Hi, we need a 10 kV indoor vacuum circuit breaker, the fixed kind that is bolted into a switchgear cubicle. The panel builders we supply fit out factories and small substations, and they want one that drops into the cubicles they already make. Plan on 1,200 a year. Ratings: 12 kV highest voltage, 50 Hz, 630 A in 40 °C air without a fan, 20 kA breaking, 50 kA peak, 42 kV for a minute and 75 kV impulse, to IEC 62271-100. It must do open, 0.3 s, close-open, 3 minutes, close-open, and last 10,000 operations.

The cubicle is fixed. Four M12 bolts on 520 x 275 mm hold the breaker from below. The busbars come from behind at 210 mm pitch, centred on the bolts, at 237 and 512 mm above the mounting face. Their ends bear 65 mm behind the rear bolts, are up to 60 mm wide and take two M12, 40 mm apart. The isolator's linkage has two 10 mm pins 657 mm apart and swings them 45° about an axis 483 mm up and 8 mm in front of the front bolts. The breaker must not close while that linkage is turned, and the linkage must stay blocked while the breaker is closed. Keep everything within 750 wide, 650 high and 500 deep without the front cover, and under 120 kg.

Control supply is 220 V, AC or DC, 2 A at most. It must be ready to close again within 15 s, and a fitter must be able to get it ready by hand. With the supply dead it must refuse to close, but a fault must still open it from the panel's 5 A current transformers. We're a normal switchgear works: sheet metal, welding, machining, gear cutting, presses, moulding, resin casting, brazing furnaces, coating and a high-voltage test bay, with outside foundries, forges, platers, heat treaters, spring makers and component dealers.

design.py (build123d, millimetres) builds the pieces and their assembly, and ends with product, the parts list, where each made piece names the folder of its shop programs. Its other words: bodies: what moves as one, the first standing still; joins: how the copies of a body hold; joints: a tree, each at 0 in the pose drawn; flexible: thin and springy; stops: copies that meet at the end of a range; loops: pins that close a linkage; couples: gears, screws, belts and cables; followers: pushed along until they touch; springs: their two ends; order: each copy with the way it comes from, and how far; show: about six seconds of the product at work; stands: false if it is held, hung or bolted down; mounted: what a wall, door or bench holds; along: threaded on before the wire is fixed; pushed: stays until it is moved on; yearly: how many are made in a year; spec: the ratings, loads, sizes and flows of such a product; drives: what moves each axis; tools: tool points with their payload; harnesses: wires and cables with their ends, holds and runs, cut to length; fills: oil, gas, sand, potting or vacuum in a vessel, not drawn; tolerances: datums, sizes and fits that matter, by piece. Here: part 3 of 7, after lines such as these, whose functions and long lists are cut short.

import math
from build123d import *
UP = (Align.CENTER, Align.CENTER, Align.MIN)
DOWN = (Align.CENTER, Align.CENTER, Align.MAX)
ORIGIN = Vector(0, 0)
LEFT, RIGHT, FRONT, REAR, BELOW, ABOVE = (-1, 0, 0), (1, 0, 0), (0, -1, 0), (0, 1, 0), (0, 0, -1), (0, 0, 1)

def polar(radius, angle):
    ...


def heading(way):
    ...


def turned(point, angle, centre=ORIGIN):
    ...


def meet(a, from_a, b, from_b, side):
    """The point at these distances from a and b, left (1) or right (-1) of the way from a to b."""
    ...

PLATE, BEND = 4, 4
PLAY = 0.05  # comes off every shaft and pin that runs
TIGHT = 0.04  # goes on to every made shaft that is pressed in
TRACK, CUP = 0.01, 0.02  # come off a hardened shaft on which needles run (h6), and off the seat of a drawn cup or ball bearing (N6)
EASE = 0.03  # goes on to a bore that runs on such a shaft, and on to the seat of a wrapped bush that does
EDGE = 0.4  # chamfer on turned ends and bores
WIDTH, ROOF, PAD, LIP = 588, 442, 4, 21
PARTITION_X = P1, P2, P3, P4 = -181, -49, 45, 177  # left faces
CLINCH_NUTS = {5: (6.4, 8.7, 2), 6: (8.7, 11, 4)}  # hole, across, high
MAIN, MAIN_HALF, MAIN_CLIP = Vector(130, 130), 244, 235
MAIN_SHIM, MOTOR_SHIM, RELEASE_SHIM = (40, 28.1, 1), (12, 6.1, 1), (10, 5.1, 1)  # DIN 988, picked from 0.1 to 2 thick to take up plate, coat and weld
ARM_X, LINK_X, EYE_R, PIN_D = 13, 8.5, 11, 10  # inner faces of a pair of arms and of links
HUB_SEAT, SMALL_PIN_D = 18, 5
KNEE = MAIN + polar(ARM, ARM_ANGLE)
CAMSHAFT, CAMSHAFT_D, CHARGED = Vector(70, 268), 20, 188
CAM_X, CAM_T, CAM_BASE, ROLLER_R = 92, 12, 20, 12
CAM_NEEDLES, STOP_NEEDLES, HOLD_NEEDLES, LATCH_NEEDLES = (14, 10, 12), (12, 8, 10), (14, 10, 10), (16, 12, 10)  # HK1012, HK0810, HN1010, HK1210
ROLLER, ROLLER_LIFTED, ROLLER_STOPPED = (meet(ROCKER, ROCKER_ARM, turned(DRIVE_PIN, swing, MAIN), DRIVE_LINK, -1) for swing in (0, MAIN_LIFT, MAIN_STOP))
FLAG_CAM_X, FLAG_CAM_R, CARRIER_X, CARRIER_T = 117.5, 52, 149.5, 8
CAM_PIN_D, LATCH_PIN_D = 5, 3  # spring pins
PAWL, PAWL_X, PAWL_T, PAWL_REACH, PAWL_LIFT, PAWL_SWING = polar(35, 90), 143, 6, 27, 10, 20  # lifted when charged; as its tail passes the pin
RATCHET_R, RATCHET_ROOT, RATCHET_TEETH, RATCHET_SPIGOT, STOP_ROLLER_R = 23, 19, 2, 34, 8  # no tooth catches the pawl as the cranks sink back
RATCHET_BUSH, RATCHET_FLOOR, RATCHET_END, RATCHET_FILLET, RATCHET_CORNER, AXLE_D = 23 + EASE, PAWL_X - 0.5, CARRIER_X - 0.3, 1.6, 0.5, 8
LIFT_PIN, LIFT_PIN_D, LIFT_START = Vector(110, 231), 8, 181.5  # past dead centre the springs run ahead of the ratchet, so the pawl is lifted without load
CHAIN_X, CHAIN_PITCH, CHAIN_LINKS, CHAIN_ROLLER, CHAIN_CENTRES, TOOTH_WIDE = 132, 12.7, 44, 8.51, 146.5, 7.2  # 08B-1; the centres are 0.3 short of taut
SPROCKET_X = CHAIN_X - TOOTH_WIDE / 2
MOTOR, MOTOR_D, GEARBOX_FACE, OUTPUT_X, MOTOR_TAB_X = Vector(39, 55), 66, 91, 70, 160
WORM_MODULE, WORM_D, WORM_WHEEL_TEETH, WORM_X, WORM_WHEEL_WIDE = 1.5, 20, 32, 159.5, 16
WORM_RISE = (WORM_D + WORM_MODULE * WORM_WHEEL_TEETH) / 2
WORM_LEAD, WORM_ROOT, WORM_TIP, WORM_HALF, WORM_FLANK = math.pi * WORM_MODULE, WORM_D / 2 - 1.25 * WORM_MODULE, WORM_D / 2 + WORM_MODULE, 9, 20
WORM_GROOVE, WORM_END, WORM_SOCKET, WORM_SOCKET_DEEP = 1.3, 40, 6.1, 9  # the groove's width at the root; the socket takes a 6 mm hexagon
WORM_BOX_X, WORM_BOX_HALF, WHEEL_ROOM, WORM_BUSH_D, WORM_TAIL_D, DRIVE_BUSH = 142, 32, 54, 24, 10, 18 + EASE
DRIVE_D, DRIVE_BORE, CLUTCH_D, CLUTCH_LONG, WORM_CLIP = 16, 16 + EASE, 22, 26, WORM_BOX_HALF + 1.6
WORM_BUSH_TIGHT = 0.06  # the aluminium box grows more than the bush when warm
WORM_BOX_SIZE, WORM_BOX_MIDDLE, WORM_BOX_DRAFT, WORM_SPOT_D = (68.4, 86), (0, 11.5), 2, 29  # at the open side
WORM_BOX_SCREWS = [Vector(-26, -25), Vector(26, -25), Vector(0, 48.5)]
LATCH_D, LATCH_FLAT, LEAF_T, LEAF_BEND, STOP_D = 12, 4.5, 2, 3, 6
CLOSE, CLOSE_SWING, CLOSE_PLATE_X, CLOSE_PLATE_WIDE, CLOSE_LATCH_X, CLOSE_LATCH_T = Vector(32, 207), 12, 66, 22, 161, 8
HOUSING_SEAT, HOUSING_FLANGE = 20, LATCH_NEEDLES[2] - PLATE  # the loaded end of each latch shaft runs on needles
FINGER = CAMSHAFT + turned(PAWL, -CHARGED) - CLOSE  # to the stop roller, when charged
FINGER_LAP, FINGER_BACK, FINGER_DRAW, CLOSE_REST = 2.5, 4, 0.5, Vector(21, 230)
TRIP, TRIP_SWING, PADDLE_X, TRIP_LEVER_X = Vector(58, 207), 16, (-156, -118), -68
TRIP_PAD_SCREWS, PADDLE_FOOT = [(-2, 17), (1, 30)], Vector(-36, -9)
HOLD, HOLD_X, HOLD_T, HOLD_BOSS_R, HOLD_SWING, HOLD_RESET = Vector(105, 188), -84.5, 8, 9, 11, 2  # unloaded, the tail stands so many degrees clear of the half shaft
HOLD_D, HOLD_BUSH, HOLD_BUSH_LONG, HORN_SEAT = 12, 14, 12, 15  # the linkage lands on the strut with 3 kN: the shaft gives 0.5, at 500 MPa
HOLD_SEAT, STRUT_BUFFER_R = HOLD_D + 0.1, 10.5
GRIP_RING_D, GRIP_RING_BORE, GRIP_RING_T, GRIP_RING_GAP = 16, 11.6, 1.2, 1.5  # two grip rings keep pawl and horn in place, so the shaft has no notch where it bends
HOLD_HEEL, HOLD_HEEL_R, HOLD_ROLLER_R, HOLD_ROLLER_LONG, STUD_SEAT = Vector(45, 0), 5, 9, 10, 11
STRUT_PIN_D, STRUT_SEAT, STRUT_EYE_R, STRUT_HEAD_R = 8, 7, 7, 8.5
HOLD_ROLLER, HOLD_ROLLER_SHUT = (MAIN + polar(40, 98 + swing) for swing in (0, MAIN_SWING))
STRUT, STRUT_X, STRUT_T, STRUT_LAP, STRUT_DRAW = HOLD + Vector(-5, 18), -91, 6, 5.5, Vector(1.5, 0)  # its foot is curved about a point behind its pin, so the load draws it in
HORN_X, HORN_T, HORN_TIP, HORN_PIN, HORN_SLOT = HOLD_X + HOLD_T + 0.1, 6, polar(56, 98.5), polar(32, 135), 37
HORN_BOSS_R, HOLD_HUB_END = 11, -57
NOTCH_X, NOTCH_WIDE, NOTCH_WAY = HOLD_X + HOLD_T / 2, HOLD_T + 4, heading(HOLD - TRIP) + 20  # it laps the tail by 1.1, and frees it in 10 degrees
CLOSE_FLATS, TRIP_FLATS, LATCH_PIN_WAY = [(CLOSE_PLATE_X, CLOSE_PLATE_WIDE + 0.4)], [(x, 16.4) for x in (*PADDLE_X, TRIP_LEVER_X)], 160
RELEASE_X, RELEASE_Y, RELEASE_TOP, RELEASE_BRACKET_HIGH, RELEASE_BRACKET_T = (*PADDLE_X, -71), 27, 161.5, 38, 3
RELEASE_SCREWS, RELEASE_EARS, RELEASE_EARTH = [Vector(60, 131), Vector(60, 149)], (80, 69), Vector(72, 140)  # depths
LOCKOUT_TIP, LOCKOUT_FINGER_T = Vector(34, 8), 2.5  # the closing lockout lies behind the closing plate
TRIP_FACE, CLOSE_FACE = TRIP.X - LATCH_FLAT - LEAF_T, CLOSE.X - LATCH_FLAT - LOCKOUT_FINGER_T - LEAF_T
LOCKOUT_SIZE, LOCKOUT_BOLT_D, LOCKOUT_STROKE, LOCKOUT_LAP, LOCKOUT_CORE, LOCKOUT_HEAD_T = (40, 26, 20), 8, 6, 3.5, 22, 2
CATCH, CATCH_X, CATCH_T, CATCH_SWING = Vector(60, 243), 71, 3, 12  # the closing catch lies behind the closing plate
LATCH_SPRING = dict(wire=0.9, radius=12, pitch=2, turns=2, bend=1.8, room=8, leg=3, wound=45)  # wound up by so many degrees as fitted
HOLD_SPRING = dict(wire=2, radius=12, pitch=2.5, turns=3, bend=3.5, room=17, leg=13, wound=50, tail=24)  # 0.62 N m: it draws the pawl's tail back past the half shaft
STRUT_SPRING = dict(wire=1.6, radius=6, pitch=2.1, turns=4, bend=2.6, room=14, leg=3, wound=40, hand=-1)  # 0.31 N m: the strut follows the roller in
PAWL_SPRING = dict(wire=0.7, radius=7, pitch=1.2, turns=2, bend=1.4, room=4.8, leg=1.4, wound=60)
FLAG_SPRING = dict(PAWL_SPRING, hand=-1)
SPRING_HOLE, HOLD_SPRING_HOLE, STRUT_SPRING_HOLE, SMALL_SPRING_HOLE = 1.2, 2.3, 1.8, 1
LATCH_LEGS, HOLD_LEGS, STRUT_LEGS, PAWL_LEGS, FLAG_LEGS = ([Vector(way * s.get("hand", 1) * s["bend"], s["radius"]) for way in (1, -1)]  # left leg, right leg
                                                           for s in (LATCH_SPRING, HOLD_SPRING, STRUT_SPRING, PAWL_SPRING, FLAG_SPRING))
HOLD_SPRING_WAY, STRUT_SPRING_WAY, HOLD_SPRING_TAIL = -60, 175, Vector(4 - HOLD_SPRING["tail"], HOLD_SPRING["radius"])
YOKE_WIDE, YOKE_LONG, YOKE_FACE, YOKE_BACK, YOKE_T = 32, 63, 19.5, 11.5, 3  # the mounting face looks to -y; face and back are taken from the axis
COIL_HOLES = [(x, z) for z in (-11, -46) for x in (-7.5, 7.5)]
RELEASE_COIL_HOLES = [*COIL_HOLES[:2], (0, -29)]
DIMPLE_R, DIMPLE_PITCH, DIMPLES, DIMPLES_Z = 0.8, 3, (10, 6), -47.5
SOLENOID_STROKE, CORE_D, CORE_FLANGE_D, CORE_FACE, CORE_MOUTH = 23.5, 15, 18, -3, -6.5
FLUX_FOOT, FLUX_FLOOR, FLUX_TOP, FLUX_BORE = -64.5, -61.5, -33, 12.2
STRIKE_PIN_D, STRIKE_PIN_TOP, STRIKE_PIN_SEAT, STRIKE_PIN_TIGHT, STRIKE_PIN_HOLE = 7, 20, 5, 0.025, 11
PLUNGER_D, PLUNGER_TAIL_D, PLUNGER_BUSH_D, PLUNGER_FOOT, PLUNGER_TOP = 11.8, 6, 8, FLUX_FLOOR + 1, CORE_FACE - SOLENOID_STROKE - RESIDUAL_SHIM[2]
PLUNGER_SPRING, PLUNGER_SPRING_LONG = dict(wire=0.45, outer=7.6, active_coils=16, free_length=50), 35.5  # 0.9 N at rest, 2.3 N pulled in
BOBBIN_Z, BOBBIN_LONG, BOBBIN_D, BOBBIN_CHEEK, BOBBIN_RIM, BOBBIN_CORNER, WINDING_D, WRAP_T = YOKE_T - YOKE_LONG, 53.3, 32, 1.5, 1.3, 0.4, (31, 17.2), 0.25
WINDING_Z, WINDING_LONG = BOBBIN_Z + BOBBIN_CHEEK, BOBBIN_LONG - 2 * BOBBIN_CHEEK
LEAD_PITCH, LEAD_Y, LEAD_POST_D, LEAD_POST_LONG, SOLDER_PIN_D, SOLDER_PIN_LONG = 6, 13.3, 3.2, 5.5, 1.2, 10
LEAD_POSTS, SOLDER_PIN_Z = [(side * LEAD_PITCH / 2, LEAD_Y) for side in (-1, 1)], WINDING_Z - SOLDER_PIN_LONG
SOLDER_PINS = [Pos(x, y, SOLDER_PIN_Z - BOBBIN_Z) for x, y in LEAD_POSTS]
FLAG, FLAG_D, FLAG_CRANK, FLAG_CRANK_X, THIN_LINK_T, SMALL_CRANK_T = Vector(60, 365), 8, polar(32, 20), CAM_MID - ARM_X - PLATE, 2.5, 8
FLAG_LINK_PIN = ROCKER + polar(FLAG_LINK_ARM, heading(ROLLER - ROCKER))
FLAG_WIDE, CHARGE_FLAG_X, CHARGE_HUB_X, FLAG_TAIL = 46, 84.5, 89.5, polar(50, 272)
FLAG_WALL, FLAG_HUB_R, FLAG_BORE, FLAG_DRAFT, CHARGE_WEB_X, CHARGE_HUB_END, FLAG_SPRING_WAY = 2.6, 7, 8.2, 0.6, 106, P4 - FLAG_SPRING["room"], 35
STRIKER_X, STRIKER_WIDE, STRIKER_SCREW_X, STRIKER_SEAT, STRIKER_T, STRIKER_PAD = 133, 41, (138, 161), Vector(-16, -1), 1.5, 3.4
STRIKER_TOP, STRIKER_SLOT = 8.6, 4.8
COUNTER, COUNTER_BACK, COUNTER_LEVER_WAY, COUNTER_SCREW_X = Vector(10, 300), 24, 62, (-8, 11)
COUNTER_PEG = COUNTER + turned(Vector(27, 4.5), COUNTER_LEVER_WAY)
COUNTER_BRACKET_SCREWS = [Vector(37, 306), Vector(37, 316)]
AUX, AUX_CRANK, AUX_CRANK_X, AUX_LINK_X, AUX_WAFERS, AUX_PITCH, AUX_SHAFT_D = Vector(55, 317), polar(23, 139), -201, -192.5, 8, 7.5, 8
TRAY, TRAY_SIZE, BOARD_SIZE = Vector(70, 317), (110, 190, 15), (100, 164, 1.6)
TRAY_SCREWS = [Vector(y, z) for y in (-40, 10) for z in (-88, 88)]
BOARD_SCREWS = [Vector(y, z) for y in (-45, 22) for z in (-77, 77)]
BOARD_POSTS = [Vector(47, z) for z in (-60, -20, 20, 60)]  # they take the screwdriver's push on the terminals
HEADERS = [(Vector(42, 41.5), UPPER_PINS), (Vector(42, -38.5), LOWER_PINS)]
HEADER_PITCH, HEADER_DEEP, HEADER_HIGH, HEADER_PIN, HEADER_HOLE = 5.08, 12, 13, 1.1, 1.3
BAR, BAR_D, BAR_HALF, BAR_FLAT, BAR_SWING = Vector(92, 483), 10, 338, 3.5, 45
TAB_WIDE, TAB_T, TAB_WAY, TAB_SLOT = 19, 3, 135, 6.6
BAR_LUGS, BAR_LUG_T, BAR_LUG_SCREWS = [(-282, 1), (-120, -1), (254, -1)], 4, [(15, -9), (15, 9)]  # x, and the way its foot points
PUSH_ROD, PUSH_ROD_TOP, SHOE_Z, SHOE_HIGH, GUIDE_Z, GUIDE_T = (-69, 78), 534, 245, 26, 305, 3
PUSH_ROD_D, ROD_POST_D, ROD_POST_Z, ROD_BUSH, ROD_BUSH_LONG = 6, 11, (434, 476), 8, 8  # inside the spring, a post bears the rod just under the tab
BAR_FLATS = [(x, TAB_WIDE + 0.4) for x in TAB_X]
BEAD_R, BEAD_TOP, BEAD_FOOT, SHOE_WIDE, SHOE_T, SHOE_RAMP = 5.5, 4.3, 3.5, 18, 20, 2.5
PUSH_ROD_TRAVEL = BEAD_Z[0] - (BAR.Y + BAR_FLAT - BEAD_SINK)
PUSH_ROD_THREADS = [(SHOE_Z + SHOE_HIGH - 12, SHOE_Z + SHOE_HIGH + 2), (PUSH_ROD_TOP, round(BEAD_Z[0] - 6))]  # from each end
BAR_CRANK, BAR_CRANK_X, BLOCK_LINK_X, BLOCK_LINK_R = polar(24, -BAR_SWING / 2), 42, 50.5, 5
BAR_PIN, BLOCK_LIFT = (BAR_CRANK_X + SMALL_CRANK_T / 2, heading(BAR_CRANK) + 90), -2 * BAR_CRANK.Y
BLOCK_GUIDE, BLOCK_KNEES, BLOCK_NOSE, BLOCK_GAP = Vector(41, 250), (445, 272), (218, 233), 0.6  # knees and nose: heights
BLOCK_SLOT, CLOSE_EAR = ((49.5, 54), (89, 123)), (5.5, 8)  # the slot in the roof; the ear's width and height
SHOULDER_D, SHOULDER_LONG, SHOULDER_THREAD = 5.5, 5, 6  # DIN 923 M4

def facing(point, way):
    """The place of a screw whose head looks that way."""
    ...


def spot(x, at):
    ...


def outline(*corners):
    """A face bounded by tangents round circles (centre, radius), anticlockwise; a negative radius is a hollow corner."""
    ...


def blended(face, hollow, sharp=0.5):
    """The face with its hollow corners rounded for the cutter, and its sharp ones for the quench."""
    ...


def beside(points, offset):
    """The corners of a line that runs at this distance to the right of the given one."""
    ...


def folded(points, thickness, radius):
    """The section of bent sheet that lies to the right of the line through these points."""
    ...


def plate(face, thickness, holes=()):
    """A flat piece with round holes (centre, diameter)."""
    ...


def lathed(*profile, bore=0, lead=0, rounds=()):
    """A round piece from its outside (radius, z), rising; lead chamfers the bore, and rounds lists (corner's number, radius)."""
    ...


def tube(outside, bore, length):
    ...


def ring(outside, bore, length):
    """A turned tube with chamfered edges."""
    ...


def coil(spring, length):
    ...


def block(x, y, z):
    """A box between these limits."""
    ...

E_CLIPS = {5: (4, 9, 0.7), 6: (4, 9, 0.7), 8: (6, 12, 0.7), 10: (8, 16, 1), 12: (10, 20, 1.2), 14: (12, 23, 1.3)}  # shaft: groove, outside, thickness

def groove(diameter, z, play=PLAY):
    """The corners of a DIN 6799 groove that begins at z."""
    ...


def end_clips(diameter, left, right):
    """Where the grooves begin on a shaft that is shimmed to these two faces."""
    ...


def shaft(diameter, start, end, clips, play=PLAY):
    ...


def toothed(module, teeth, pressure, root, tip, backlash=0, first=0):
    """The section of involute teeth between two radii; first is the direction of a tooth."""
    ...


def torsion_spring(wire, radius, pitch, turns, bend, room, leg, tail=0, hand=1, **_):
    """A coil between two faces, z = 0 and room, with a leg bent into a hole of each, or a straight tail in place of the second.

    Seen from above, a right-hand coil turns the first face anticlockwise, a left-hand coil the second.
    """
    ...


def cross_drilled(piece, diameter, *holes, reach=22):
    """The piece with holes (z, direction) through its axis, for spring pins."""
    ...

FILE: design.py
def make_drive_pawl():
    """The ratchet pulls its hook. Past dead centre the ramp on its trailing tail runs over the lift pin, and frees the motor."""
    root, tip = (meet(ORIGIN, r, PAWL, PAWL_REACH + 0.15, -1) - PAWL for r in (RATCHET_ROOT + 0.05, RATCHET_R + 0.5))
    throat, toe, back = (tip + turned(Vector(p), heading(tip - root)) for p in ((0, 3), (-1.5, -7), (5, -1.5)))
    dip, pin = (turned(LIFT_PIN - CAMSHAFT, angle) for angle in (LIFT_START, CHARGED))
    crest = turned(pin + polar(LIFT_PIN_D / 2 + 3, heading(pin) + 110) - PAWL, -PAWL_LIFT)
    with BuildSketch() as face:
        add(outline((ORIGIN, 9.5), (throat, -3), (root, 0), (toe, 2), (back, 8)))
        add(outline((ORIGIN, 9.5), (dip - PAWL, -LIFT_PIN_D / 2), (crest, 3), (crest + Vector(6, -3.5), 4)))
    return plate(blended(face.sketch, 8, RATCHET_FILLET + 0.1), PAWL_T, [(ORIGIN, PIN_D), (PAWL_LEGS[1], SMALL_SPRING_HOLE)])


def ratchet_gap():
    """Down a tooth's face to its root, and out along the ramp."""
    root, tip = (meet(ORIGIN, r, PAWL, PAWL_REACH, -1) for r in (RATCHET_ROOT, RATCHET_R + 0.5))
    return tip, root, root + polar(16, heading(root) - 90)


def make_ratchet_hub():
    (tip, root, ramp), spigot, shoulder = ratchet_gap(), (RATCHET_SPIGOT - PLAY) / 2, SPROCKET_X + TOOTH_WIDE
    with BuildSketch() as gap:
        Polygon(tip, root, ramp, polar(30, heading(root) - 15), align=None)
        fillet(gap.vertices().sort_by_distance(root)[0], RATCHET_FILLET)
    with BuildPart() as pocket:
        extrude(gap.sketch, amount=RATCHET_END - RATCHET_FLOOR, dir=ABOVE)
        fillet(pocket.edges().group_by(Axis.Z)[0], RATCHET_CORNER)
    with BuildPart() as hub:
        add(lathed((spigot - 1.5, SPROCKET_X), (spigot, SPROCKET_X + 1.5), (spigot, shoulder), (RATCHET_R, shoulder), (RATCHET_R, RATCHET_END - EDGE), (RATCHET_R - EDGE, RATCHET_END),
                   bore=RATCHET_BUSH, lead=EDGE))  # the chamfer takes the chain wheel's weld
        with Locations((0, 0, RATCHET_FLOOR)):
            with PolarLocations(0, RATCHET_TEETH):
                add(pocket.part, mode=Mode.SUBTRACT)
    return hub.part


# ======================================================================== Hand drive
WORM_WHEEL_X = WORM_X - WORM_WHEEL_WIDE / 2
CLUTCH_X, DRIVE_SHOULDER = WORM_WHEEL_X - 1, GEARBOX_FACE + 1.5
KEY_X, KEY_WIDE, KEY_LONG, DRIVE_FLAT = SPROCKET_X + 6.5, 5, 12, 5  # flat and keyway lie on one level
KEY_PLACE = Location(Plane((DRIVE_FLAT, 0, KEY_X), x_dir=ABOVE, z_dir=RIGHT))


def make_drive_shaft():
    """Ground to h6 where the clutch's rollers grip."""
    r = DRIVE_D / 2
    with BuildPart() as drive:
        add(lathed((6.5, OUTPUT_X + 2), (7 - PLAY / 2, OUTPUT_X + 2.5), (7 - PLAY / 2, DRIVE_SHOULDER), (9, DRIVE_SHOULDER), (9, SPROCKET_X), (r, SPROCKET_X),
                   (r, CLUTCH_X + CLUTCH_LONG - 1), (r - 0.5, CLUTCH_X + CLUTCH_LONG)))
        add(block((DRIVE_FLAT, 8), (-8, 8), (OUTPUT_X, DRIVE_SHOULDER)), mode=Mode.SUBTRACT)  # flat, in the gearmotor's hollow output
        with Locations(KEY_PLACE):
            add(make_key(), mode=Mode.SUBTRACT)
    return drive.part


def worm_box_blank():
    with BuildPart() as box:
        with BuildSketch(Plane.XY.offset(P4)):
            with Locations(WORM_BOX_MIDDLE):
                RectangleRounded(*WORM_BOX_SIZE, 4)
        extrude(amount=WORM_BOX_X - P4, taper=WORM_BOX_DRAFT)
        fillet(box.edges().group_by(Axis.Z)[0], 2)
    return box.part


def make_worm_box():
    """A gravity die casting. Its origin is on the drive shaft's axis; the partition shuts its open side."""
    with BuildPart() as box:
        add(worm_box_blank())
        with Locations((0, 0, P4)):
            CounterBoreHole(DRIVE_BUSH / 2, WHEEL_ROOM / 2, P4 - CLUTCH_X + 0.2)
            with Locations(*WORM_BOX_SCREWS):
                Hole(2.5, 11)
        with Locations(facing((-WORM_BOX_HALF, WORM_RISE, WORM_X), LEFT)):
            CounterBoreHole(WORM_TAIL_D / 2, WORM_BUSH_D / 2, WORM_BOX_HALF + 20)
            Cylinder(WORM_SPOT_D / 2, 3, align=UP, mode=Mode.SUBTRACT)  # seat of the bush's flange
    return box.part


def make_worm_bush():
    r = (WORM_BUSH_D + WORM_BUSH_TIGHT) / 2
    return lathed((r - 0.5, 20), (r, 21), (r, WORM_BOX_HALF), (14, WORM_BOX_HALF), (14, WORM_BOX_HALF + 1), (13.5, WORM_BOX_HALF + 1.5), bore=16, lead=EDGE)


def worm_blank():
    tail, neck, journal = (WORM_TAIL_D - PLAY) / 2, 7.5, 8 - PLAY / 2
    foot, crest = (WORM_HALF + side * (WORM_TIP - neck) / 2 for side in (1, -1))  # the thread runs out in chamfers, and leaves no feather edge
    return lathed((tail - 0.5, -31), (tail, -30.5), (tail, -19.9), (neck, -19.9), (neck, -foot), (WORM_TIP, -crest), (WORM_TIP, crest), (neck, foot),
                  (neck, 16), (10, 16), (10, 19.9), (journal, 19.9), (journal, WORM_CLIP), (7.6, WORM_CLIP), (7.6, WORM_CLIP + 1.1), (journal, WORM_CLIP + 1.1),  # DIN 471 16
                  (journal, WORM_END - 1), (journal - 1, WORM_END))


def make_worm():
    """One start, right hand, self-locking. The crank goes into its socket."""
    over = WORM_TIP + 0.3
    narrow, wide = (WORM_GROOVE / 2 + (r - WORM_ROOT) * math.tan(math.radians(WORM_FLANK)) for r in (WORM_ROOT, over))
    with BuildPart() as turn:
        with BuildLine():
            Helix(WORM_LEAD, WORM_LEAD, WORM_D / 2)
        with BuildSketch(Plane.XZ):
            Polygon((WORM_ROOT, -narrow), (over, -wide), (over, wide), (WORM_ROOT, narrow), align=None)
        sweep(is_frenet=True)
    with BuildPart() as worm:
        add(worm_blank())
        for k in range(-3, 3):
            add(Pos(0, 0, k * WORM_LEAD) * turn.part, mode=Mode.SUBTRACT)
        with BuildSketch(Plane.XY.offset(WORM_END)):
            RegularPolygon(WORM_SOCKET / 2, 6, major_radius=False)
        extrude(amount=-WORM_SOCKET_DEEP, mode=Mode.SUBTRACT)
        with Locations((0, 0, WORM_END)):
            Hole(3, WORM_SOCKET_DEEP + 3)  # room for the broach's chips
    return worm.part


def worm_wheel_blank():
    """Its hub takes a roller clutch HFL1626, whose two bearings carry the worm's push."""
    r, hub, start = WORM_MODULE * (WORM_WHEEL_TEETH / 2 + 1), 17, CLUTCH_X - WORM_WHEEL_X
    return lathed((hub, start), (hub, 0), (r, 0), (r, WORM_WHEEL_WIDE), (hub, WORM_WHEEL_WIDE), (hub, start + CLUTCH_LONG - EDGE), (hub - EDGE, start + CLUTCH_LONG), bore=CLUTCH_D - TIGHT, lead=EDGE)


def make_worm_wheel():
    pitch_r = WORM_MODULE * WORM_WHEEL_TEETH / 2
    twist = math.degrees(WORM_MODULE / WORM_D / pitch_r)  # for each mm of width
    face = toothed(WORM_MODULE, WORM_WHEEL_TEETH, WORM_FLANK, pitch_r - 1.25 * WORM_MODULE, pitch_r + WORM_MODULE + 0.1, first=twist * (CLUTCH_X - WORM_X))
    with BuildPart() as wheel:
        add(Pos(0, 0, CLUTCH_X - WORM_WHEEL_X) * Solid.extrude_linear_with_rotation(face.face(), (0, 0, 0), (0, 0, CLUTCH_LONG), twist * CLUTCH_LONG))
        add(worm_wheel_blank(), mode=Mode.INTERSECT)
    return wheel.part


# ======================================================================== Latches and releases
CLOSE_SPAN, TRIP_SPAN, HOLD_SPAN = (P3 - 1, P4 + PLATE + HOUSING_FLANGE), (P1 - 1, P2 + PLATE + HOUSING_FLANGE), (P1, P2 + PLATE)
CLOSE_CLIPS, TRIP_CLIPS, HOLD_CLIPS = end_clips(LATCH_D, *CLOSE_SPAN), end_clips(LATCH_D, *TRIP_SPAN), end_clips(HOLD_D, *HOLD_SPAN)
HOLD_BOSS_LONG, STRUT_SPRING_X = HOLD_X - STRUT_X, STRUT_X - STRUT_SPRING["room"]


def flatted(bar, flat, seats):
    """The bar with a flat on its -x side and an M4 hole at each seat (z, width)."""
    with BuildPart() as piece:
        add(bar)
        for z, wide in seats:
            with Locations(Location(Plane((-flat, 0, z), x_dir=ABOVE, z_dir=LEFT))):
                Box(wide, 20, 5, align=UP, mode=Mode.SUBTRACT)
                Hole(2, 20)
    return piece.part


def make_latch_housing():
    seat, rim, long = (HOUSING_SEAT + TIGHT) / 2, 11, LATCH_NEEDLES[2]
    return lathed((seat - EDGE, 0), (seat, EDGE), (seat, PLATE), (rim, PLATE), (rim, long - EDGE), (rim - EDGE, long), bore=LATCH_NEEDLES[0] - CUP, lead=EDGE)


def make_closing_shaft():
    bar = flatted(shaft(LATCH_D, P3 - 8, CLOSE_CLIPS[1] + 4, CLOSE_CLIPS, TRACK), LATCH_FLAT, CLOSE_FLATS)
    return cross_drilled(bar, LATCH_PIN_D, (CLOSE_LATCH_X + CLOSE_LATCH_T / 2, LATCH_PIN_WAY))


def make_closing_latch():
    """Its finger props the stop roller; its horn rests on a stop pin."""
    with BuildSketch() as face:
        with Locations(polar(FINGER_LAP, heading(FINGER) + 90)):
            Rectangle(FINGER.length, FINGER_LAP + FINGER_BACK, rotation=heading(FINGER), align=(Align.MIN, Align.MAX))
        with Locations(polar(FINGER_DRAW, heading(FINGER) + 90)):
            Circle(FINGER.length - STOP_ROLLER_R - PLAY, mode=Mode.INTERSECT)
        add(outline((ORIGIN, 7), (CLOSE_REST - CLOSE + Vector(STOP_D, 0), STOP_D / 2)))
        Circle(13)
        Polygon(ORIGIN, polar(16, 45), polar(16, 95), align=None)  # web between finger and horn
    latch = plate(blended(face.sketch, 3), CLOSE_LATCH_T, [(ORIGIN, LATCH_D), (LATCH_LEGS[0], SPRING_HOLE)])
    return cross_drilled(latch, LATCH_PIN_D, (CLOSE_LATCH_T / 2, LATCH_PIN_WAY), reach=14)


def make_closing_plate():
    """The close button presses its top, the closing coil its foot. The interlock's link bars its ear"""
    half, foot, top, (wide, high) = CLOSE_PLATE_WIDE / 2, -44, 36, CLOSE_EAR
    with BuildSketch() as face:
        Polygon((-half, foot), (half, foot), (half, top), (-half - wide, top), (-half - wide, top - high), (-half, top - high), align=None)
        fillet(face.vertices(), 1.5)
    return plate(face.sketch, LEAF_T, [(ORIGIN, 4.5)])


def make_lockout_finger():
    """About the closing shaft's axis. Without control power, or with the interlock turned, the lockout's bolt stands under its tip, and neither coil nor button can close."""
    with BuildPart() as finger:
        with BuildSketch(Plane.YZ):
            add(folded([LOCKOUT_TIP, (-LATCH_FLAT, LOCKOUT_TIP.Y), (-LATCH_FLAT, -8)], LOCKOUT_FINGER_T, 4))
        extrude(amount=CLOSE_PLATE_WIDE / 2, both=True)
        with Locations(facing((0, -LATCH_FLAT, 0), FRONT)):
            Hole(2.25, 3)
    return finger.part


def make_closing_catch():
    """The cam roller's pin holds up its tail while the breaker is open. Otherwise its nose stands under the lockout finger, so a shut breaker can't fire its springs"""
    tip, tail = CLOSE + LOCKOUT_TIP - CATCH, ROLLER - CATCH + Vector(5, PIN_D / 2 + 3)
    nose = [tip + Vector(p) for p in ((0, 6), (0, -0.7), (-LOCKOUT_LAP, -0.7), (-LOCKOUT_LAP, -12), (1, -12), (7, -2))]
    with BuildSketch() as face:
        Polygon(*[turned(p, CATCH_SWING) for p in (Vector(-6, 0), *nose, Vector(7, 0))], align=None)
        add(outline(((0, tail.Y), 3), (tail, 3)))
        Circle(9.5)
    return plate(blended(face.sketch, 0.5), CATCH_T, [(ORIGIN, AXLE_D), (PAWL_LEGS[1], SMALL_SPRING_HOLE)])


CATCH_SPRING_X, CATCH_END = CATCH_X - PAWL_SPRING["room"], CATCH_X + CATCH_T + 0.3


def make_catch_post():
    """Screwed to the partition; its collar takes one leg of the catch's spring"""
    collar, journal = CATCH_SPRING_X, (AXLE_D - PLAY) / 2
    with BuildPart() as post:
        add(lathed((5, P3 + PLATE), (5, collar - 2), (9, collar - 2), (9, collar), (6, collar), (6, CATCH_X - 0.1), (journal, CATCH_X - 0.1), (journal, CATCH_END), bore=5.2))
        with Locations(PAWL_LEGS[0] + Vector(0, 0, collar)):
            Hole(SMALL_SPRING_HOLE / 2, 2)
    return post.part


def make_trip_shaft():
    with BuildPart() as trip:
        add(flatted(Rot(0, 0, 180) * shaft(LATCH_D, P1 - 7, TRIP_CLIPS[1] + 4, TRIP_CLIPS, TRACK), LATCH_FLAT, TRIP_FLATS))
        with Locations(Location((0, 0, NOTCH_X), NOTCH_WAY)):
            Box(10, 20, NOTCH_WIDE, align=(Align.MIN, Align.CENTER, Align.CENTER), mode=Mode.SUBTRACT)  # cut to half: the pawl's tail passes here
    return trip.part


def paddle(top):
    """In the product's directions, about the trip shaft's axis."""
    with BuildPart() as piece:
        with BuildSketch(Plane.YZ):
            add(folded([(-LATCH_FLAT, top), (-LATCH_FLAT, PADDLE_FOOT.Y), PADDLE_FOOT], LEAF_T, LEAF_BEND))
        extrude(amount=8, both=True)
        with Locations(facing((0, -LATCH_FLAT, 0), FRONT)):
            Hole(2.25, 3)
    return piece.part


def make_trip_paddle():
    with BuildPart() as piece:
        add(paddle(8))
        with BuildSketch(Plane.XY.offset(PADDLE_FOOT.Y)):
            with Locations((0, PADDLE_FOOT.X)):
                RectangleRounded(21, 13, 1, align=(Align.CENTER, Align.MIN))
        extrude(amount=LEAF_T)
        fillet(piece.edges().filter_by(Axis.Y).group_by(Axis.Z)[-1], 2)
    return piece.part


def make_trip_lever():
    ear = P2 - LATCH_SPRING["room"] - TRIP_LEVER_X
    with BuildPart() as lever:
        add(paddle(36))
        add(block((5, 8), (-8, 0), (5.5, 16)), mode=Mode.SUBTRACT)  # reliefs beside the ear
        with BuildSketch(Plane.XY.offset(7.5)):  # an ear for the return spring
            add(folded([(ear, 8), (ear, -LATCH_FLAT - LEAF_T), (4, -LATCH_FLAT - LEAF_T)], LEAF_T, LEAF_BEND))
        extrude(amount=6.5)
        with Locations(facing(spot(ear, LATCH_LEGS[0]), RIGHT)):
            Hole(SPRING_HOLE / 2, 3)
        with Locations(*[facing((x, -LATCH_FLAT, z), FRONT) for x, z in TRIP_PAD_SCREWS]):
            Hole(2.25, 3)
    return lever.part


def make_trip_pad():
    """The open button presses it; its right edge works between two stop pins."""
    with BuildSketch() as face:
        Polygon((-8, 9), (5, 9), (5, 13), (14, 13), (14, 40), (-8, 40), align=None)
        fillet(face.vertices(), 1)
    return plate(face.sketch, LEAF_T, [(p, 4.5) for p in TRIP_PAD_SCREWS])


def make_hold_shaft():
    return shaft(HOLD_D, P1 - 6.5, P2 + PLATE + 6.5, HOLD_CLIPS)


def make_grip_ring():
    """Drawn free; it is spread with pliers while the shaft goes in."""
    with BuildPart() as grip:
        add(tube(GRIP_RING_D, GRIP_RING_BORE, GRIP_RING_T))
        Box(GRIP_RING_D, GRIP_RING_GAP, GRIP_RING_T, align=(Align.MIN, Align.CENTER, Align.MIN), mode=Mode.SUBTRACT)
    return grip.part


def make_hold_hub():
    """The horn's seat, and a mandrel for the hold spring."""
    r, mandrel, end = (HORN_SEAT + TIGHT) / 2, 9.5, HOLD_HUB_END
    return lathed((r - 0.4, HORN_X), (r, HORN_X + 0.8), (r, HORN_X + HORN_T), (mandrel, HORN_X + HORN_T), (mandrel, end - EDGE), (mandrel - EDGE, end), bore=HOLD_D + EASE, lead=EDGE)


def make_hold_pawl():
    """The strut's push passes 6.5 in front of its axis, so it tips as soon as the half shaft frees its tail; its boss then takes the strut off the roller."""
    reach, way = (TRIP - HOLD).length, heading(TRIP - HOLD) + HOLD_RESET
    tail = [(turned(Vector(p), way), 0) for p in ((reach - 9, LATCH_D / 2), (reach - 1, LATCH_D / 2), (reach - 2, 10.5))]
    web, arch = [((-35, -5), -6), ((-16, -17), 5)], ((20, -21.5), -18)  # the heel arches over the roller
    face = outline((HOLD_HEEL, HOLD_HEEL_R), ((17, 11.8), -7), (STRUT - HOLD, STRUT_EYE_R), ((-18, 14), -5.5), *tail, *web, arch)
    with BuildPart() as pawl:
        with Locations((0, 0, HOLD_BOSS_LONG)):
            add(plate(blended(face, 5.5, 0.3), HOLD_T, [(STRUT - HOLD, STRUT_SEAT), (turned(HOLD_LEGS[0], HOLD_SPRING_WAY), HOLD_SPRING_HOLE)]))
        Cylinder(HOLD_BOSS_R, HOLD_BOSS_LONG, align=UP)
        Hole(HOLD_BUSH / 2)
    return pawl.part

def make_hold_strut():
    """The roller brushes it aside as the breaker shuts; it snaps back on to the rubber round the pawl's boss, and stands over the roller."""
    boss, roller = HOLD - STRUT, HOLD_ROLLER_SHUT - STRUT
    toe, heel = (roller + Vector(x, HOLD_ROLLER_R - 2) for x in (-6, STRUT_LAP))
    with BuildSketch() as face:
        add(outline((ORIGIN, STRUT_EYE_R), (boss - Vector(STRUT_BUFFER_R + 4, 0), 8), (toe, 0), (heel, 0), (boss + Vector(1, 0), -STRUT_BUFFER_R - 1)))
        with Locations(STRUT_DRAW):
            Circle((roller - STRUT_DRAW).length - HOLD_ROLLER_R, mode=Mode.INTERSECT)
    return plate(blended(face.sketch, 5.5, 1), STRUT_T, [(ORIGIN, STRUT_PIN_D), (turned(STRUT_LEGS[1], STRUT_SPRING_WAY), STRUT_SPRING_HOLE)])


def make_strut_pin():
    """Its head takes one leg of the strut's spring."""
    head, mandrel, journal, seat, end = STRUT_SPRING_X, 4.8, (STRUT_PIN_D - PLAY) / 2, (STRUT_SEAT + TIGHT) / 2, HOLD_X + HOLD_T - 0.2
    with BuildPart() as pin:
        add(lathed((STRUT_HEAD_R, head - 3), (STRUT_HEAD_R, head), (mandrel, head), (mandrel, STRUT_X), (journal, STRUT_X), (journal, HOLD_X), (seat, HOLD_X), (seat, end - 0.6), (seat - 0.3, end)))
        with Locations(STRUT_LEGS[0] + Vector(0, 0, head)):
            Hole(STRUT_SPRING_HOLE / 2, 3)
    return pin.part


def make_hold_roller():
    return ring(2 * HOLD_ROLLER_R, HOLD_NEEDLES[0] - CUP, HOLD_ROLLER_LONG)


def make_roller_stud():
    axle, seat, end = (PIN_D - TRACK) / 2, (STUD_SEAT + TIGHT) / 2, HOLD_ROLLER_LONG + 0.2
    return lathed((seat - 0.4, -CAM_T), (seat, 0.8 - CAM_T), (seat, 0), (axle, 0), *groove(PIN_D, end, TRACK), (axle, end + 2.5), (axle - 0.5, end + 3))


def make_interlock_horn():
    """The sector's pin runs in its slot, and swings it to 2 under the interlock's shoe as the breaker shuts"""
    start, way = MAIN + HORN_PIN - HOLD, heading(HORN_PIN) + 90
    near, far = start - polar(1.5, way), start + polar(HORN_SLOT, way)
    with BuildSketch() as face:
        add(outline((ORIGIN, HORN_BOSS_R), (HORN_TIP, 3)))
        add(outline((ORIGIN, HORN_BOSS_R), (far, 7.5), (near, 7.5)))
        add(outline((near, STOP_D / 2 + 0.2), (far, STOP_D / 2 + 0.2)), mode=Mode.SUBTRACT)
    return plate(face.sketch, HORN_T, [(ORIGIN, HORN_SEAT)])


def make_release_bracket():
    front, (left, right) = RELEASE_Y - YOKE_FACE - RELEASE_BRACKET_T, RELEASE_EARS
    ear = P2 - RELEASE_SHIM[2]
    with BuildPart() as bracket:
        with BuildSketch(Plane.XY.offset(RELEASE_TOP)):
            add(folded([(ear, right), (ear, front), (P1 + PLATE, front), (P1 + PLATE, left)], RELEASE_BRACKET_T, 2))
        extrude(amount=-RELEASE_BRACKET_HIGH)
        with Locations(*[facing((x + u, front, RELEASE_TOP + v), FRONT) for x in RELEASE_X for u, v in RELEASE_COIL_HOLES]):
            Hole(1.7, 4)
        with Locations(*[facing(spot(P2, p), RIGHT) for p in RELEASE_SCREWS]):
            Hole(CLINCH_NUTS[5][0] / 2)
        with Locations(facing(spot(P1 + PLATE, RELEASE_EARTH), LEFT)):
            Hole(2.25, 4)
    return bracket.part


def make_coil_yoke():
    """A C frame, open to the rear."""
    with BuildPart() as yoke:
        with BuildSketch(Plane.YZ):
            add(folded([(YOKE_BACK, -YOKE_LONG), (-YOKE_FACE, -YOKE_LONG), (-YOKE_FACE, 0), (YOKE_BACK, 0)], YOKE_T, 2.5))
        extrude(amount=YOKE_WIDE / 2, both=True)
        Hole(CORE_D / 2)
        with Locations(Plane((0, -YOKE_FACE, DIMPLES_Z), x_dir=RIGHT, z_dir=REAR)):
            with GridLocations(DIMPLE_PITCH, DIMPLE_PITCH, *DIMPLES):
                Cone(DIMPLE_R, 0, DIMPLE_R, align=UP, mode=Mode.SUBTRACT)
        with Locations(*[facing((x, -YOKE_FACE, z), FRONT) for x, z in COIL_HOLES + RELEASE_COIL_HOLES[2:]]):
            Hole(1.5, YOKE_T)  # M3
    return yoke.part


def make_coil_core():
    """The fixed pole guides the strike pin. The plunger dips into its cup, so the pull is greatest while the latch is drawn"""
    seat, rim = (CORE_D + TIGHT) / 2, CORE_FLANGE_D / 2
    with BuildPart() as core:
        add(lathed((rim - EDGE, CORE_MOUTH), (rim, CORE_MOUTH + EDGE), (rim, -YOKE_T), (seat, -YOKE_T), (seat, -EDGE), (seat - EDGE, 0)))
        with Locations(facing((0, 0, CORE_MOUTH), BELOW)):
            CounterBoreHole(STRIKE_PIN_D / 2 + PLAY, FLUX_BORE / 2, CORE_FACE - CORE_MOUTH)
    return core.part


def make_flux_sleeve():
    """Holds the bobbin in the yoke, and leads the flux into the plunger all through its stroke"""
    rim, seat, r = CORE_FLANGE_D / 2, (CORE_D + TIGHT) / 2, CORE_D / 2 - PLAY
    with BuildPart() as sleeve:
        add(lathed((rim - EDGE, FLUX_FOOT), (rim, FLUX_FOOT + EDGE), (rim, -YOKE_LONG), (seat, -YOKE_LONG), (seat, BOBBIN_Z), (r, BOBBIN_Z + 1), (r, FLUX_TOP - EDGE), (r - EDGE, FLUX_TOP)))
        with Locations((0, 0, FLUX_TOP)):
            CounterBoreHole(PLUNGER_BUSH_D / 2, FLUX_BORE / 2, FLUX_TOP - FLUX_FLOOR)
    return sleeve.part


def make_bobbin():
    """Its two posts are moulded round the solder pins, and stand at the yoke's edge so that it can't turn"""
    bore, barrel, hub, rim, top = CORE_D / 2 + PLAY, WINDING_D[1] / 2, CORE_FLANGE_D / 2, BOBBIN_D / 2, BOBBIN_LONG
    with BuildPart() as bobbin:
        add(lathed((hub, 0), (rim, 0.5), (rim, BOBBIN_RIM), (barrel, BOBBIN_CHEEK), (barrel, top - BOBBIN_CHEEK), (rim, top - BOBBIN_RIM), (rim, top)))
        fillet(bobbin.edges().filter_by(GeomType.CIRCLE).group_by(SortBy.RADIUS)[0], BOBBIN_CORNER)
        add(lathed((bore + 0.25, 0), (bore, top / 2), (bore + 0.25, top)), mode=Mode.SUBTRACT)
        with Locations(*[(x, y, BOBBIN_RIM) for x, y in LEAD_POSTS]):
            Cone(LEAD_POST_D / 2 - 0.1, LEAD_POST_D / 2, BOBBIN_RIM + LEAD_POST_LONG, align=DOWN)
        with Locations(*SOLDER_PINS):
            add(make_solder_pin(), mode=Mode.SUBTRACT)
    return bobbin.part


def winding():
    with BuildPart() as room:
        add(tube(*WINDING_D, WINDING_LONG))
        fillet(room.edges().filter_by(GeomType.CIRCLE).group_by(SortBy.RADIUS)[0], BOBBIN_CORNER)
    return room.part


def make_shunt_coil():
    return winding()


def make_overcurrent_coil():
    return winding()


def make_coil_wrap():
    return tube(WINDING_D[0] + 2 * WRAP_T, WINDING_D[0], WINDING_LONG)


def make_coil_plunger():
    """The moving iron; its tail carries the return spring."""
    r, tail, foot = PLUNGER_D / 2, (PLUNGER_TAIL_D - PLAY) / 2, PLUNGER_FOOT
    clip = FLUX_FOOT - PLUNGER_SPRING_LONG - E_CLIPS[PLUNGER_TAIL_D][2]
    with BuildPart() as plunger:
        add(lathed((tail - EDGE, clip - 2), (tail, clip - 2 + EDGE), *groove(PLUNGER_TAIL_D, clip), (tail, foot), (r - EDGE, foot), (r, foot + EDGE), (r, PLUNGER_TOP - EDGE), (r - EDGE, PLUNGER_TOP)))
        with Locations((0, 0, PLUNGER_TOP)):
            Hole(STRIKE_PIN_SEAT / 2, STRIKE_PIN_HOLE)
    return plunger.part


def make_strike_pin():
    """Drawn brass rod, so that it doesn't bridge the air gap."""
    r, seat, shoulder, foot = STRIKE_PIN_D / 2, (STRIKE_PIN_SEAT + STRIKE_PIN_TIGHT) / 2, CORE_FACE - SOLENOID_STROKE, PLUNGER_TOP - STRIKE_PIN_HOLE + 2
    return lathed((seat - 0.4, foot), (seat, foot + 0.8), (seat, shoulder), (r, shoulder), (r, STRIKE_PIN_TOP - 1), (r - 1, STRIKE_PIN_TOP))


def make_plunger_spring():
    return coil(PLUNGER_SPRING, PLUNGER_SPRING_LONG)


def make_latch_spring():
    return torsion_spring(**LATCH_SPRING)


def make_hold_spring():
    return torsion_spring(**HOLD_SPRING)


def make_strut_spring():
    return torsion_spring(**STRUT_SPRING)


def make_pawl_spring():
    return torsion_spring(**PAWL_SPRING)


def make_flag_spring():
    return torsion_spring(**FLAG_SPRING)


# ======================================================================== Flags, counter, switches and board
FLAG_SPAN = (P2, P4 + PLATE)
FLAG_CLIPS = end_clips(FLAG_D, *FLAG_SPAN)
STRIKER_LAND = (STRIKER_SEAT.X, STRIKER_SEAT.X + 1), (-4.2, 2.2), (STRIKER_X, CHARGE_HUB_END)  # a face without draft
STRIKER_ROOT = (STRIKER_X - CHARGE_WEB_X) * math.radians(FLAG_DRAFT)
STRIKER_NUTS = [facing((STRIKER_SEAT.X - STRIKER_ROOT + STRIKER_PAD - (z - CHARGE_WEB_X - 6) * math.radians(FLAG_DRAFT), STRIKER_SEAT.Y, z), RIGHT) for z in STRIKER_SCREW_X]
STRIKER_SEATS = [facing((STRIKER_SEAT.X, STRIKER_SEAT.Y, z), LEFT) for z in STRIKER_SCREW_X]
FLAG_PINS = [(-12, 90), (FLAG_CRANK_X + SMALL_CRANK_T / 2, 110)]


def make_flag_shaft():
    return cross_drilled(shaft(FLAG_D, P2 - 5, P4 + PLATE + 5, FLAG_CLIPS), LATCH_PIN_D, *FLAG_PINS)


def make_flag_crank():
    crank = plate(outline((ORIGIN, 8), (FLAG_CRANK, 6)), SMALL_CRANK_T, [(ORIGIN, FLAG_D), (FLAG_CRANK, SMALL_PIN_D)])
    return cross_drilled(crank, LATCH_PIN_D, (SMALL_CRANK_T / 2, FLAG_PINS[1][1]))


def make_flag_link():
    end = FLAG + FLAG_CRANK - FLAG_LINK_PIN
    return plate(outline((ORIGIN, 5.5), (end, 5.5)), THIN_LINK_T, [(ORIGIN, SMALL_PIN_D), (end, SMALL_PIN_D)])


def position_flag_blank():
    """Its upper face shows in the cover's window when open, its lower face when shut."""
    face, peg = [(-52, -47), (-64, -20), (-64, 11)], COUNTER_PEG - FLAG
    web = Plane.XY.offset(FLAG_WIDE / 2 - FLAG_WALL)
    with BuildPart() as flag:
        with BuildSketch(web) as walls:
            add(folded(face, FLAG_WALL, 2))
            Circle(FLAG_HUB_R)
        extrude(amount=FLAG_WALL - FLAG_WIDE, taper=FLAG_DRAFT)
        with BuildSketch(web):
            add(walls.sketch_local)
            Polygon((0, 6), *beside(face, 1)[::-1], peg + Vector(2, -3), (4, -5), align=None)
        extrude(amount=FLAG_WALL)
        with Locations(peg + Vector(0, 0, FLAG_WIDE / 2)):
            Cylinder(2, 3, align=UP)  # works the counter
    return flag.part


def make_position_flag():
    with BuildPart() as flag:
        add(position_flag_blank())
        Hole(FLAG_D / 2)
    return cross_drilled(flag.part, LATCH_PIN_D, FLAG_PINS[0])


def charge_flag_blank():
    """Loose on the flag shaft. The flag cam lifts its tail when the springs are charged."""
    face, seat = [(-62, -22), (-64, 7), (-56, 36)], STRIKER_SEAT.X - STRIKER_ROOT
    with BuildSketch() as hub:
        Circle(FLAG_HUB_R)
    with BuildSketch() as angle:  # carries the striker
        add(folded([(seat, -6.5), (seat, 6.6), (-1, 6.6)], STRIKER_PAD, 1))
        Polygon((-9, 4), (-6, -1), (-4, 4), align=None)  # gusset
    with BuildSketch() as tail:
        add(outline((ORIGIN, 1.6), (FLAG_TAIL, 1.6)))
    with BuildSketch() as toe:
        with Locations(FLAG_TAIL):
            Circle(3.1)
    wall, rib = folded(face, FLAG_WALL, 2), outline((ORIGIN, 1.3), (FLAG_TAIL * 0.66, 1.3))
    left = [(wall, CHARGE_FLAG_X), (hub.sketch, CHARGE_HUB_X), (rib, CAM_X)]
    right = [(wall, CHARGE_FLAG_X + FLAG_WIDE), (hub.sketch, CHARGE_HUB_END), (angle.sketch, CHARGE_HUB_END), (tail.sketch, FLAG_CAM_X + 3), (toe.sketch, FLAG_CAM_X + 3)]
    root = FLAG_WALL / 2
    with BuildPart() as room:  # on each side of the web, rounded into the face
        with BuildSketch():
            Polygon((10, -30), (10, 40), *beside(face, FLAG_WALL - PLAY)[::-1], align=None)
        extrude(amount=2 * FLAG_WALL)
        fillet(room.edges().filter_by(Plane.XY), root)
    with BuildPart() as flag:
        with BuildSketch(Plane.XY.offset(CHARGE_WEB_X - root)):
            Polygon((0, 5), (-55.5, 33), (-63, 7), (-61, -19), (0, -5), align=None)
        extrude(amount=FLAG_WALL + 2 * root)
        with Locations((0, 0, CHARGE_WEB_X - 2 * FLAG_WALL), (0, 0, CHARGE_WEB_X + FLAG_WALL)):
            add(room.part, mode=Mode.SUBTRACT)
        with BuildSketch(Plane.XY.offset(CHARGE_WEB_X)):
            add([section for section, _ in right])
        extrude(amount=FLAG_WALL)
        for start, sections in ((CHARGE_WEB_X, left), (CHARGE_WEB_X + FLAG_WALL, right)):
            for section, to in sections:
                with BuildSketch(Plane.XY.offset(start)):
                    add(section)
                extrude(amount=to - start, taper=FLAG_DRAFT)
        add(block(*STRIKER_LAND))
        with Locations(FLAG_TAIL + Vector(0, 0, CHARGE_WEB_X)):
            Cone(1.6, 1.3, FLAG_CAM_X - CHARGE_WEB_X, align=UP, mode=Mode.SUBTRACT)
        with Locations(turned(FLAG_LEGS[0], FLAG_SPRING_WAY) + Vector(0, 0, CHARGE_HUB_END)):
            Hole(SMALL_SPRING_HOLE / 2, 2.5)
    return flag.part


def make_charge_flag():
    with BuildPart() as flag:
        add(charge_flag_blank())
        with Locations((0, 0, CHARGE_HUB_END)):
            Hole(FLAG_BORE / 2)
        with Locations(*STRIKER_SEATS):
            Hole(1.6, STRIKER_PAD)
    return flag.part


def make_switch_striker():
    """It is set in its slots so that the switches cut the motor 3 degrees past dead centre."""
    front = STRIKER_SEAT.X - STRIKER_T
    with BuildPart() as striker:
        with BuildSketch(Plane.XY.offset(STRIKER_X)):
            add(folded([(front, -8), (front, STRIKER_TOP), (14.5, STRIKER_TOP)], STRIKER_T, 1.5))
        extrude(amount=STRIKER_WIDE)
        with BuildSketch(Plane.YZ.offset(front)):
            with Locations(*[(STRIKER_SEAT.Y, z) for z in STRIKER_SCREW_X]):
                SlotOverall(STRIKER_SLOT, 3.2)
        extrude(amount=STRIKER_T, mode=Mode.SUBTRACT)
    return striker.part


def make_counter_bracket():
    with BuildPart() as bracket:
        with BuildSketch(Plane.XY.offset(COUNTER.Y + 1)):
            add(folded([(19, COUNTER_BACK), (P2 + PLATE, COUNTER_BACK), (P2 + PLATE, COUNTER_BACK + 20)], LEAF_T, 2))
        extrude(amount=20)
        with Locations(*[facing(spot(P2 + PLATE, p), RIGHT) for p in COUNTER_BRACKET_SCREWS]):
            Hole(2.25, 3)
        with Locations(*[facing((x, COUNTER_BACK, COUNTER.Y + 7), REAR) for x in COUNTER_SCREW_X]):
            Hole(1.7, 3)
    return bracket.part


def make_switch_crank():
    crank = plate(outline((ORIGIN, 12), (AUX_CRANK, 6)), SMALL_CRANK_T, [(ORIGIN, AUX_SHAFT_D), (AUX_CRANK, SMALL_PIN_D)])
    return cross_drilled(crank, LATCH_PIN_D, (SMALL_CRANK_T / 2, heading(AUX_CRANK) - 90))


def make_switch_link():
    """Bowed, to pass the main shaft."""
    end = AUX + AUX_CRANK - KNEE
    bow = turned(Vector(45, 7), heading(end))
    return plate(outline((ORIGIN, 9), (bow + polar(24, heading(end) - 90), -20), (end, 5.5), (bow, 6)), THIN_LINK_T, [(ORIGIN, PIN_D), (end, SMALL_PIN_D)])


def make_board_tray():
    wide, high, deep = TRAY_SIZE
    with BuildPart() as tray:
        with BuildSketch(Plane.XY.offset(deep)):
            RectangleRounded(wide, high, 3.5)
        extrude(amount=-deep, taper=1)
        fillet(tray.edges().group_by(Axis.Z)[0], 2.5)
        with BuildSketch(Plane.XY.offset(deep)):
            RectangleRounded(wide - 4, high - 4, 1.5)
        extrude(amount=2 - deep, taper=1, mode=Mode.SUBTRACT)
        with Locations(*TRAY_SCREWS, *BOARD_SCREWS, *BOARD_POSTS):
            Cone(3.05, 2.85, deep, align=UP)
            add(lathed((1.2, 0), (1.1, deep / 2), (1.2, deep)), mode=Mode.SUBTRACT)
        fillet(tray.edges().filter_by_position(Axis.Z, 1.9, 2.1), 0.6)
    return tray.part


def header_pins(ways):
    """From pin 1, at the top, downward."""
    return [Vector(0, HEADER_PITCH * ((ways - 1) / 2 - k)) for k in range(ways)]


BOARD_PINS = [middle + pin for middle, nets in HEADERS for pin in header_pins(len(nets))]


def make_control_board():
    with BuildSketch() as face:
        Rectangle(*BOARD_SIZE[:2])
    return plate(face.sketch, BOARD_SIZE[2], [*[(p, 3.2) for p in BOARD_SCREWS], *[(p, HEADER_HOLE) for p in BOARD_PINS]])


# ======================================================================== Interlock
BAR_CLIPS = (BAR_LUGS[0][0] - 1.5, BAR_LUGS[2][0] + 0.5)
PUSH_ROD_CLIPS = (GUIDE_Z - 0.7, GUIDE_Z + GUIDE_T + PUSH_ROD_TRAVEL)


def make_interlock_bar():
    bar = flatted(shaft(BAR_D, -BAR_HALF, BAR_HALF, BAR_CLIPS), BAR_FLAT, BAR_FLATS)
    return cross_drilled(bar, LATCH_PIN_D, (BAR_PIN[0], BAR_PIN[1] - TAB_WAY - 90))


def make_bar_crank():
    crank = plate(outline((ORIGIN, 9), (BAR_CRANK, 6.5)), SMALL_CRANK_T, [(ORIGIN, BAR_D + EASE), (BAR_CRANK, SMALL_PIN_D)])
    return cross_drilled(crank, LATCH_PIN_D, (SMALL_CRANK_T / 2, BAR_PIN[1]))


def make_interlock_link():
    """Drawn about its guide screw. It lies flat along the partition, and passes between the flag shaft and the camshaft"""
    eye, r, slot = BAR + BAR_CRANK - BLOCK_GUIDE, BLOCK_LINK_R, SHOULDER_D / 2 + 0.1
    (upper, lower), (sole, top) = ([z - BLOCK_GUIDE.Y for z in heights] for heights in (BLOCK_KNEES, BLOCK_NOSE))
    nose = CLOSE_FACE + LEAF_T + BLOCK_GAP - BLOCK_GUIDE.X
    with BuildSketch() as face:
        add(outline(((nose + 1, sole + 1), 1), ((1, sole + r), r), ((1, lower), r), ((eye.X, upper), r), (eye, r + 0.5), ((eye.X - 2 * r, upper + 2), -r),
                    ((-1, lower), r), ((-r - 3, top + 2), -2), ((nose + 1, top - 1), 1)))
        add(outline(((0, 1), slot), ((0, -BLOCK_LIFT - 1), slot)), mode=Mode.SUBTRACT)
    return plate(face.sketch, THIN_LINK_T, [(eye, SMALL_PIN_D)])


def tab_face():
    with BuildSketch() as face:
        with Locations((0, 14)):
            RectangleRounded(TAB_WIDE, 40, 1.5)
    return face.sketch


def make_end_tab():
    return plate(tab_face(), TAB_T, [(ORIGIN, 4.5), ((0, 23), 10.5)])  # the disconnector's drive is pinned here


def make_rod_tab():
    with BuildSketch() as face:
        add(tab_face())
        with Locations((0, 24)):
            SlotOverall(30, TAB_SLOT, rotation=90, mode=Mode.SUBTRACT)
    return plate(face.sketch, TAB_T, [(ORIGIN, 4.5)])


def make_bar_lug():
    with BuildPart() as lug:
        with BuildSketch(Plane.XZ):
            add(folded([(24, 0), (0, 0), (0, BAR.Y - ROOF + 14)], BAR_LUG_T, BEND))
        extrude(amount=15, both=True)
        fillet(lug.edges().filter_by(Axis.X).group_by(Axis.Z)[-1], 12)
        with Locations(facing((0, 0, BAR.Y - ROOF), LEFT)):
            Hole(BAR_D / 2 + 0.1, BAR_LUG_T)
        with Locations(*BAR_LUG_SCREWS):
            Hole(2, BAR_LUG_T)  # M4
    return lug.part


def make_push_rod():
    """Drawn wire h9, with M6 at both ends; the shoe and the ball nuts are set with thread lock."""
    foot, r = PUSH_ROD_THREADS[0][0], PUSH_ROD_D / 2
    return lathed((r - 0.5, foot), (r, foot + 0.5), *[p for z in PUSH_ROD_CLIPS for p in groove(PUSH_ROD_D, z, 0)], (r, PUSH_ROD_TOP - 0.5), (r - 0.5, PUSH_ROD_TOP))


def make_rod_post():
    """Welded into the roof from below"""
    return ring(ROD_POST_D, ROD_BUSH, ROD_POST_Z[1] - ROD_POST_Z[0])


def make_ball_nut():
    with BuildPart() as nut:
        Sphere(BEAD_R)
        Box(2 * BEAD_R + 1, 2 * BEAD_R + 1, BEAD_TOP, align=UP, mode=Mode.INTERSECT)
        add(Pos(0, 0, -BEAD_FOOT) * hexagon(2 * BEAD_R, BEAD_FOOT))
        Hole(PUSH_ROD_D / 2)  # M6
    return nut.part
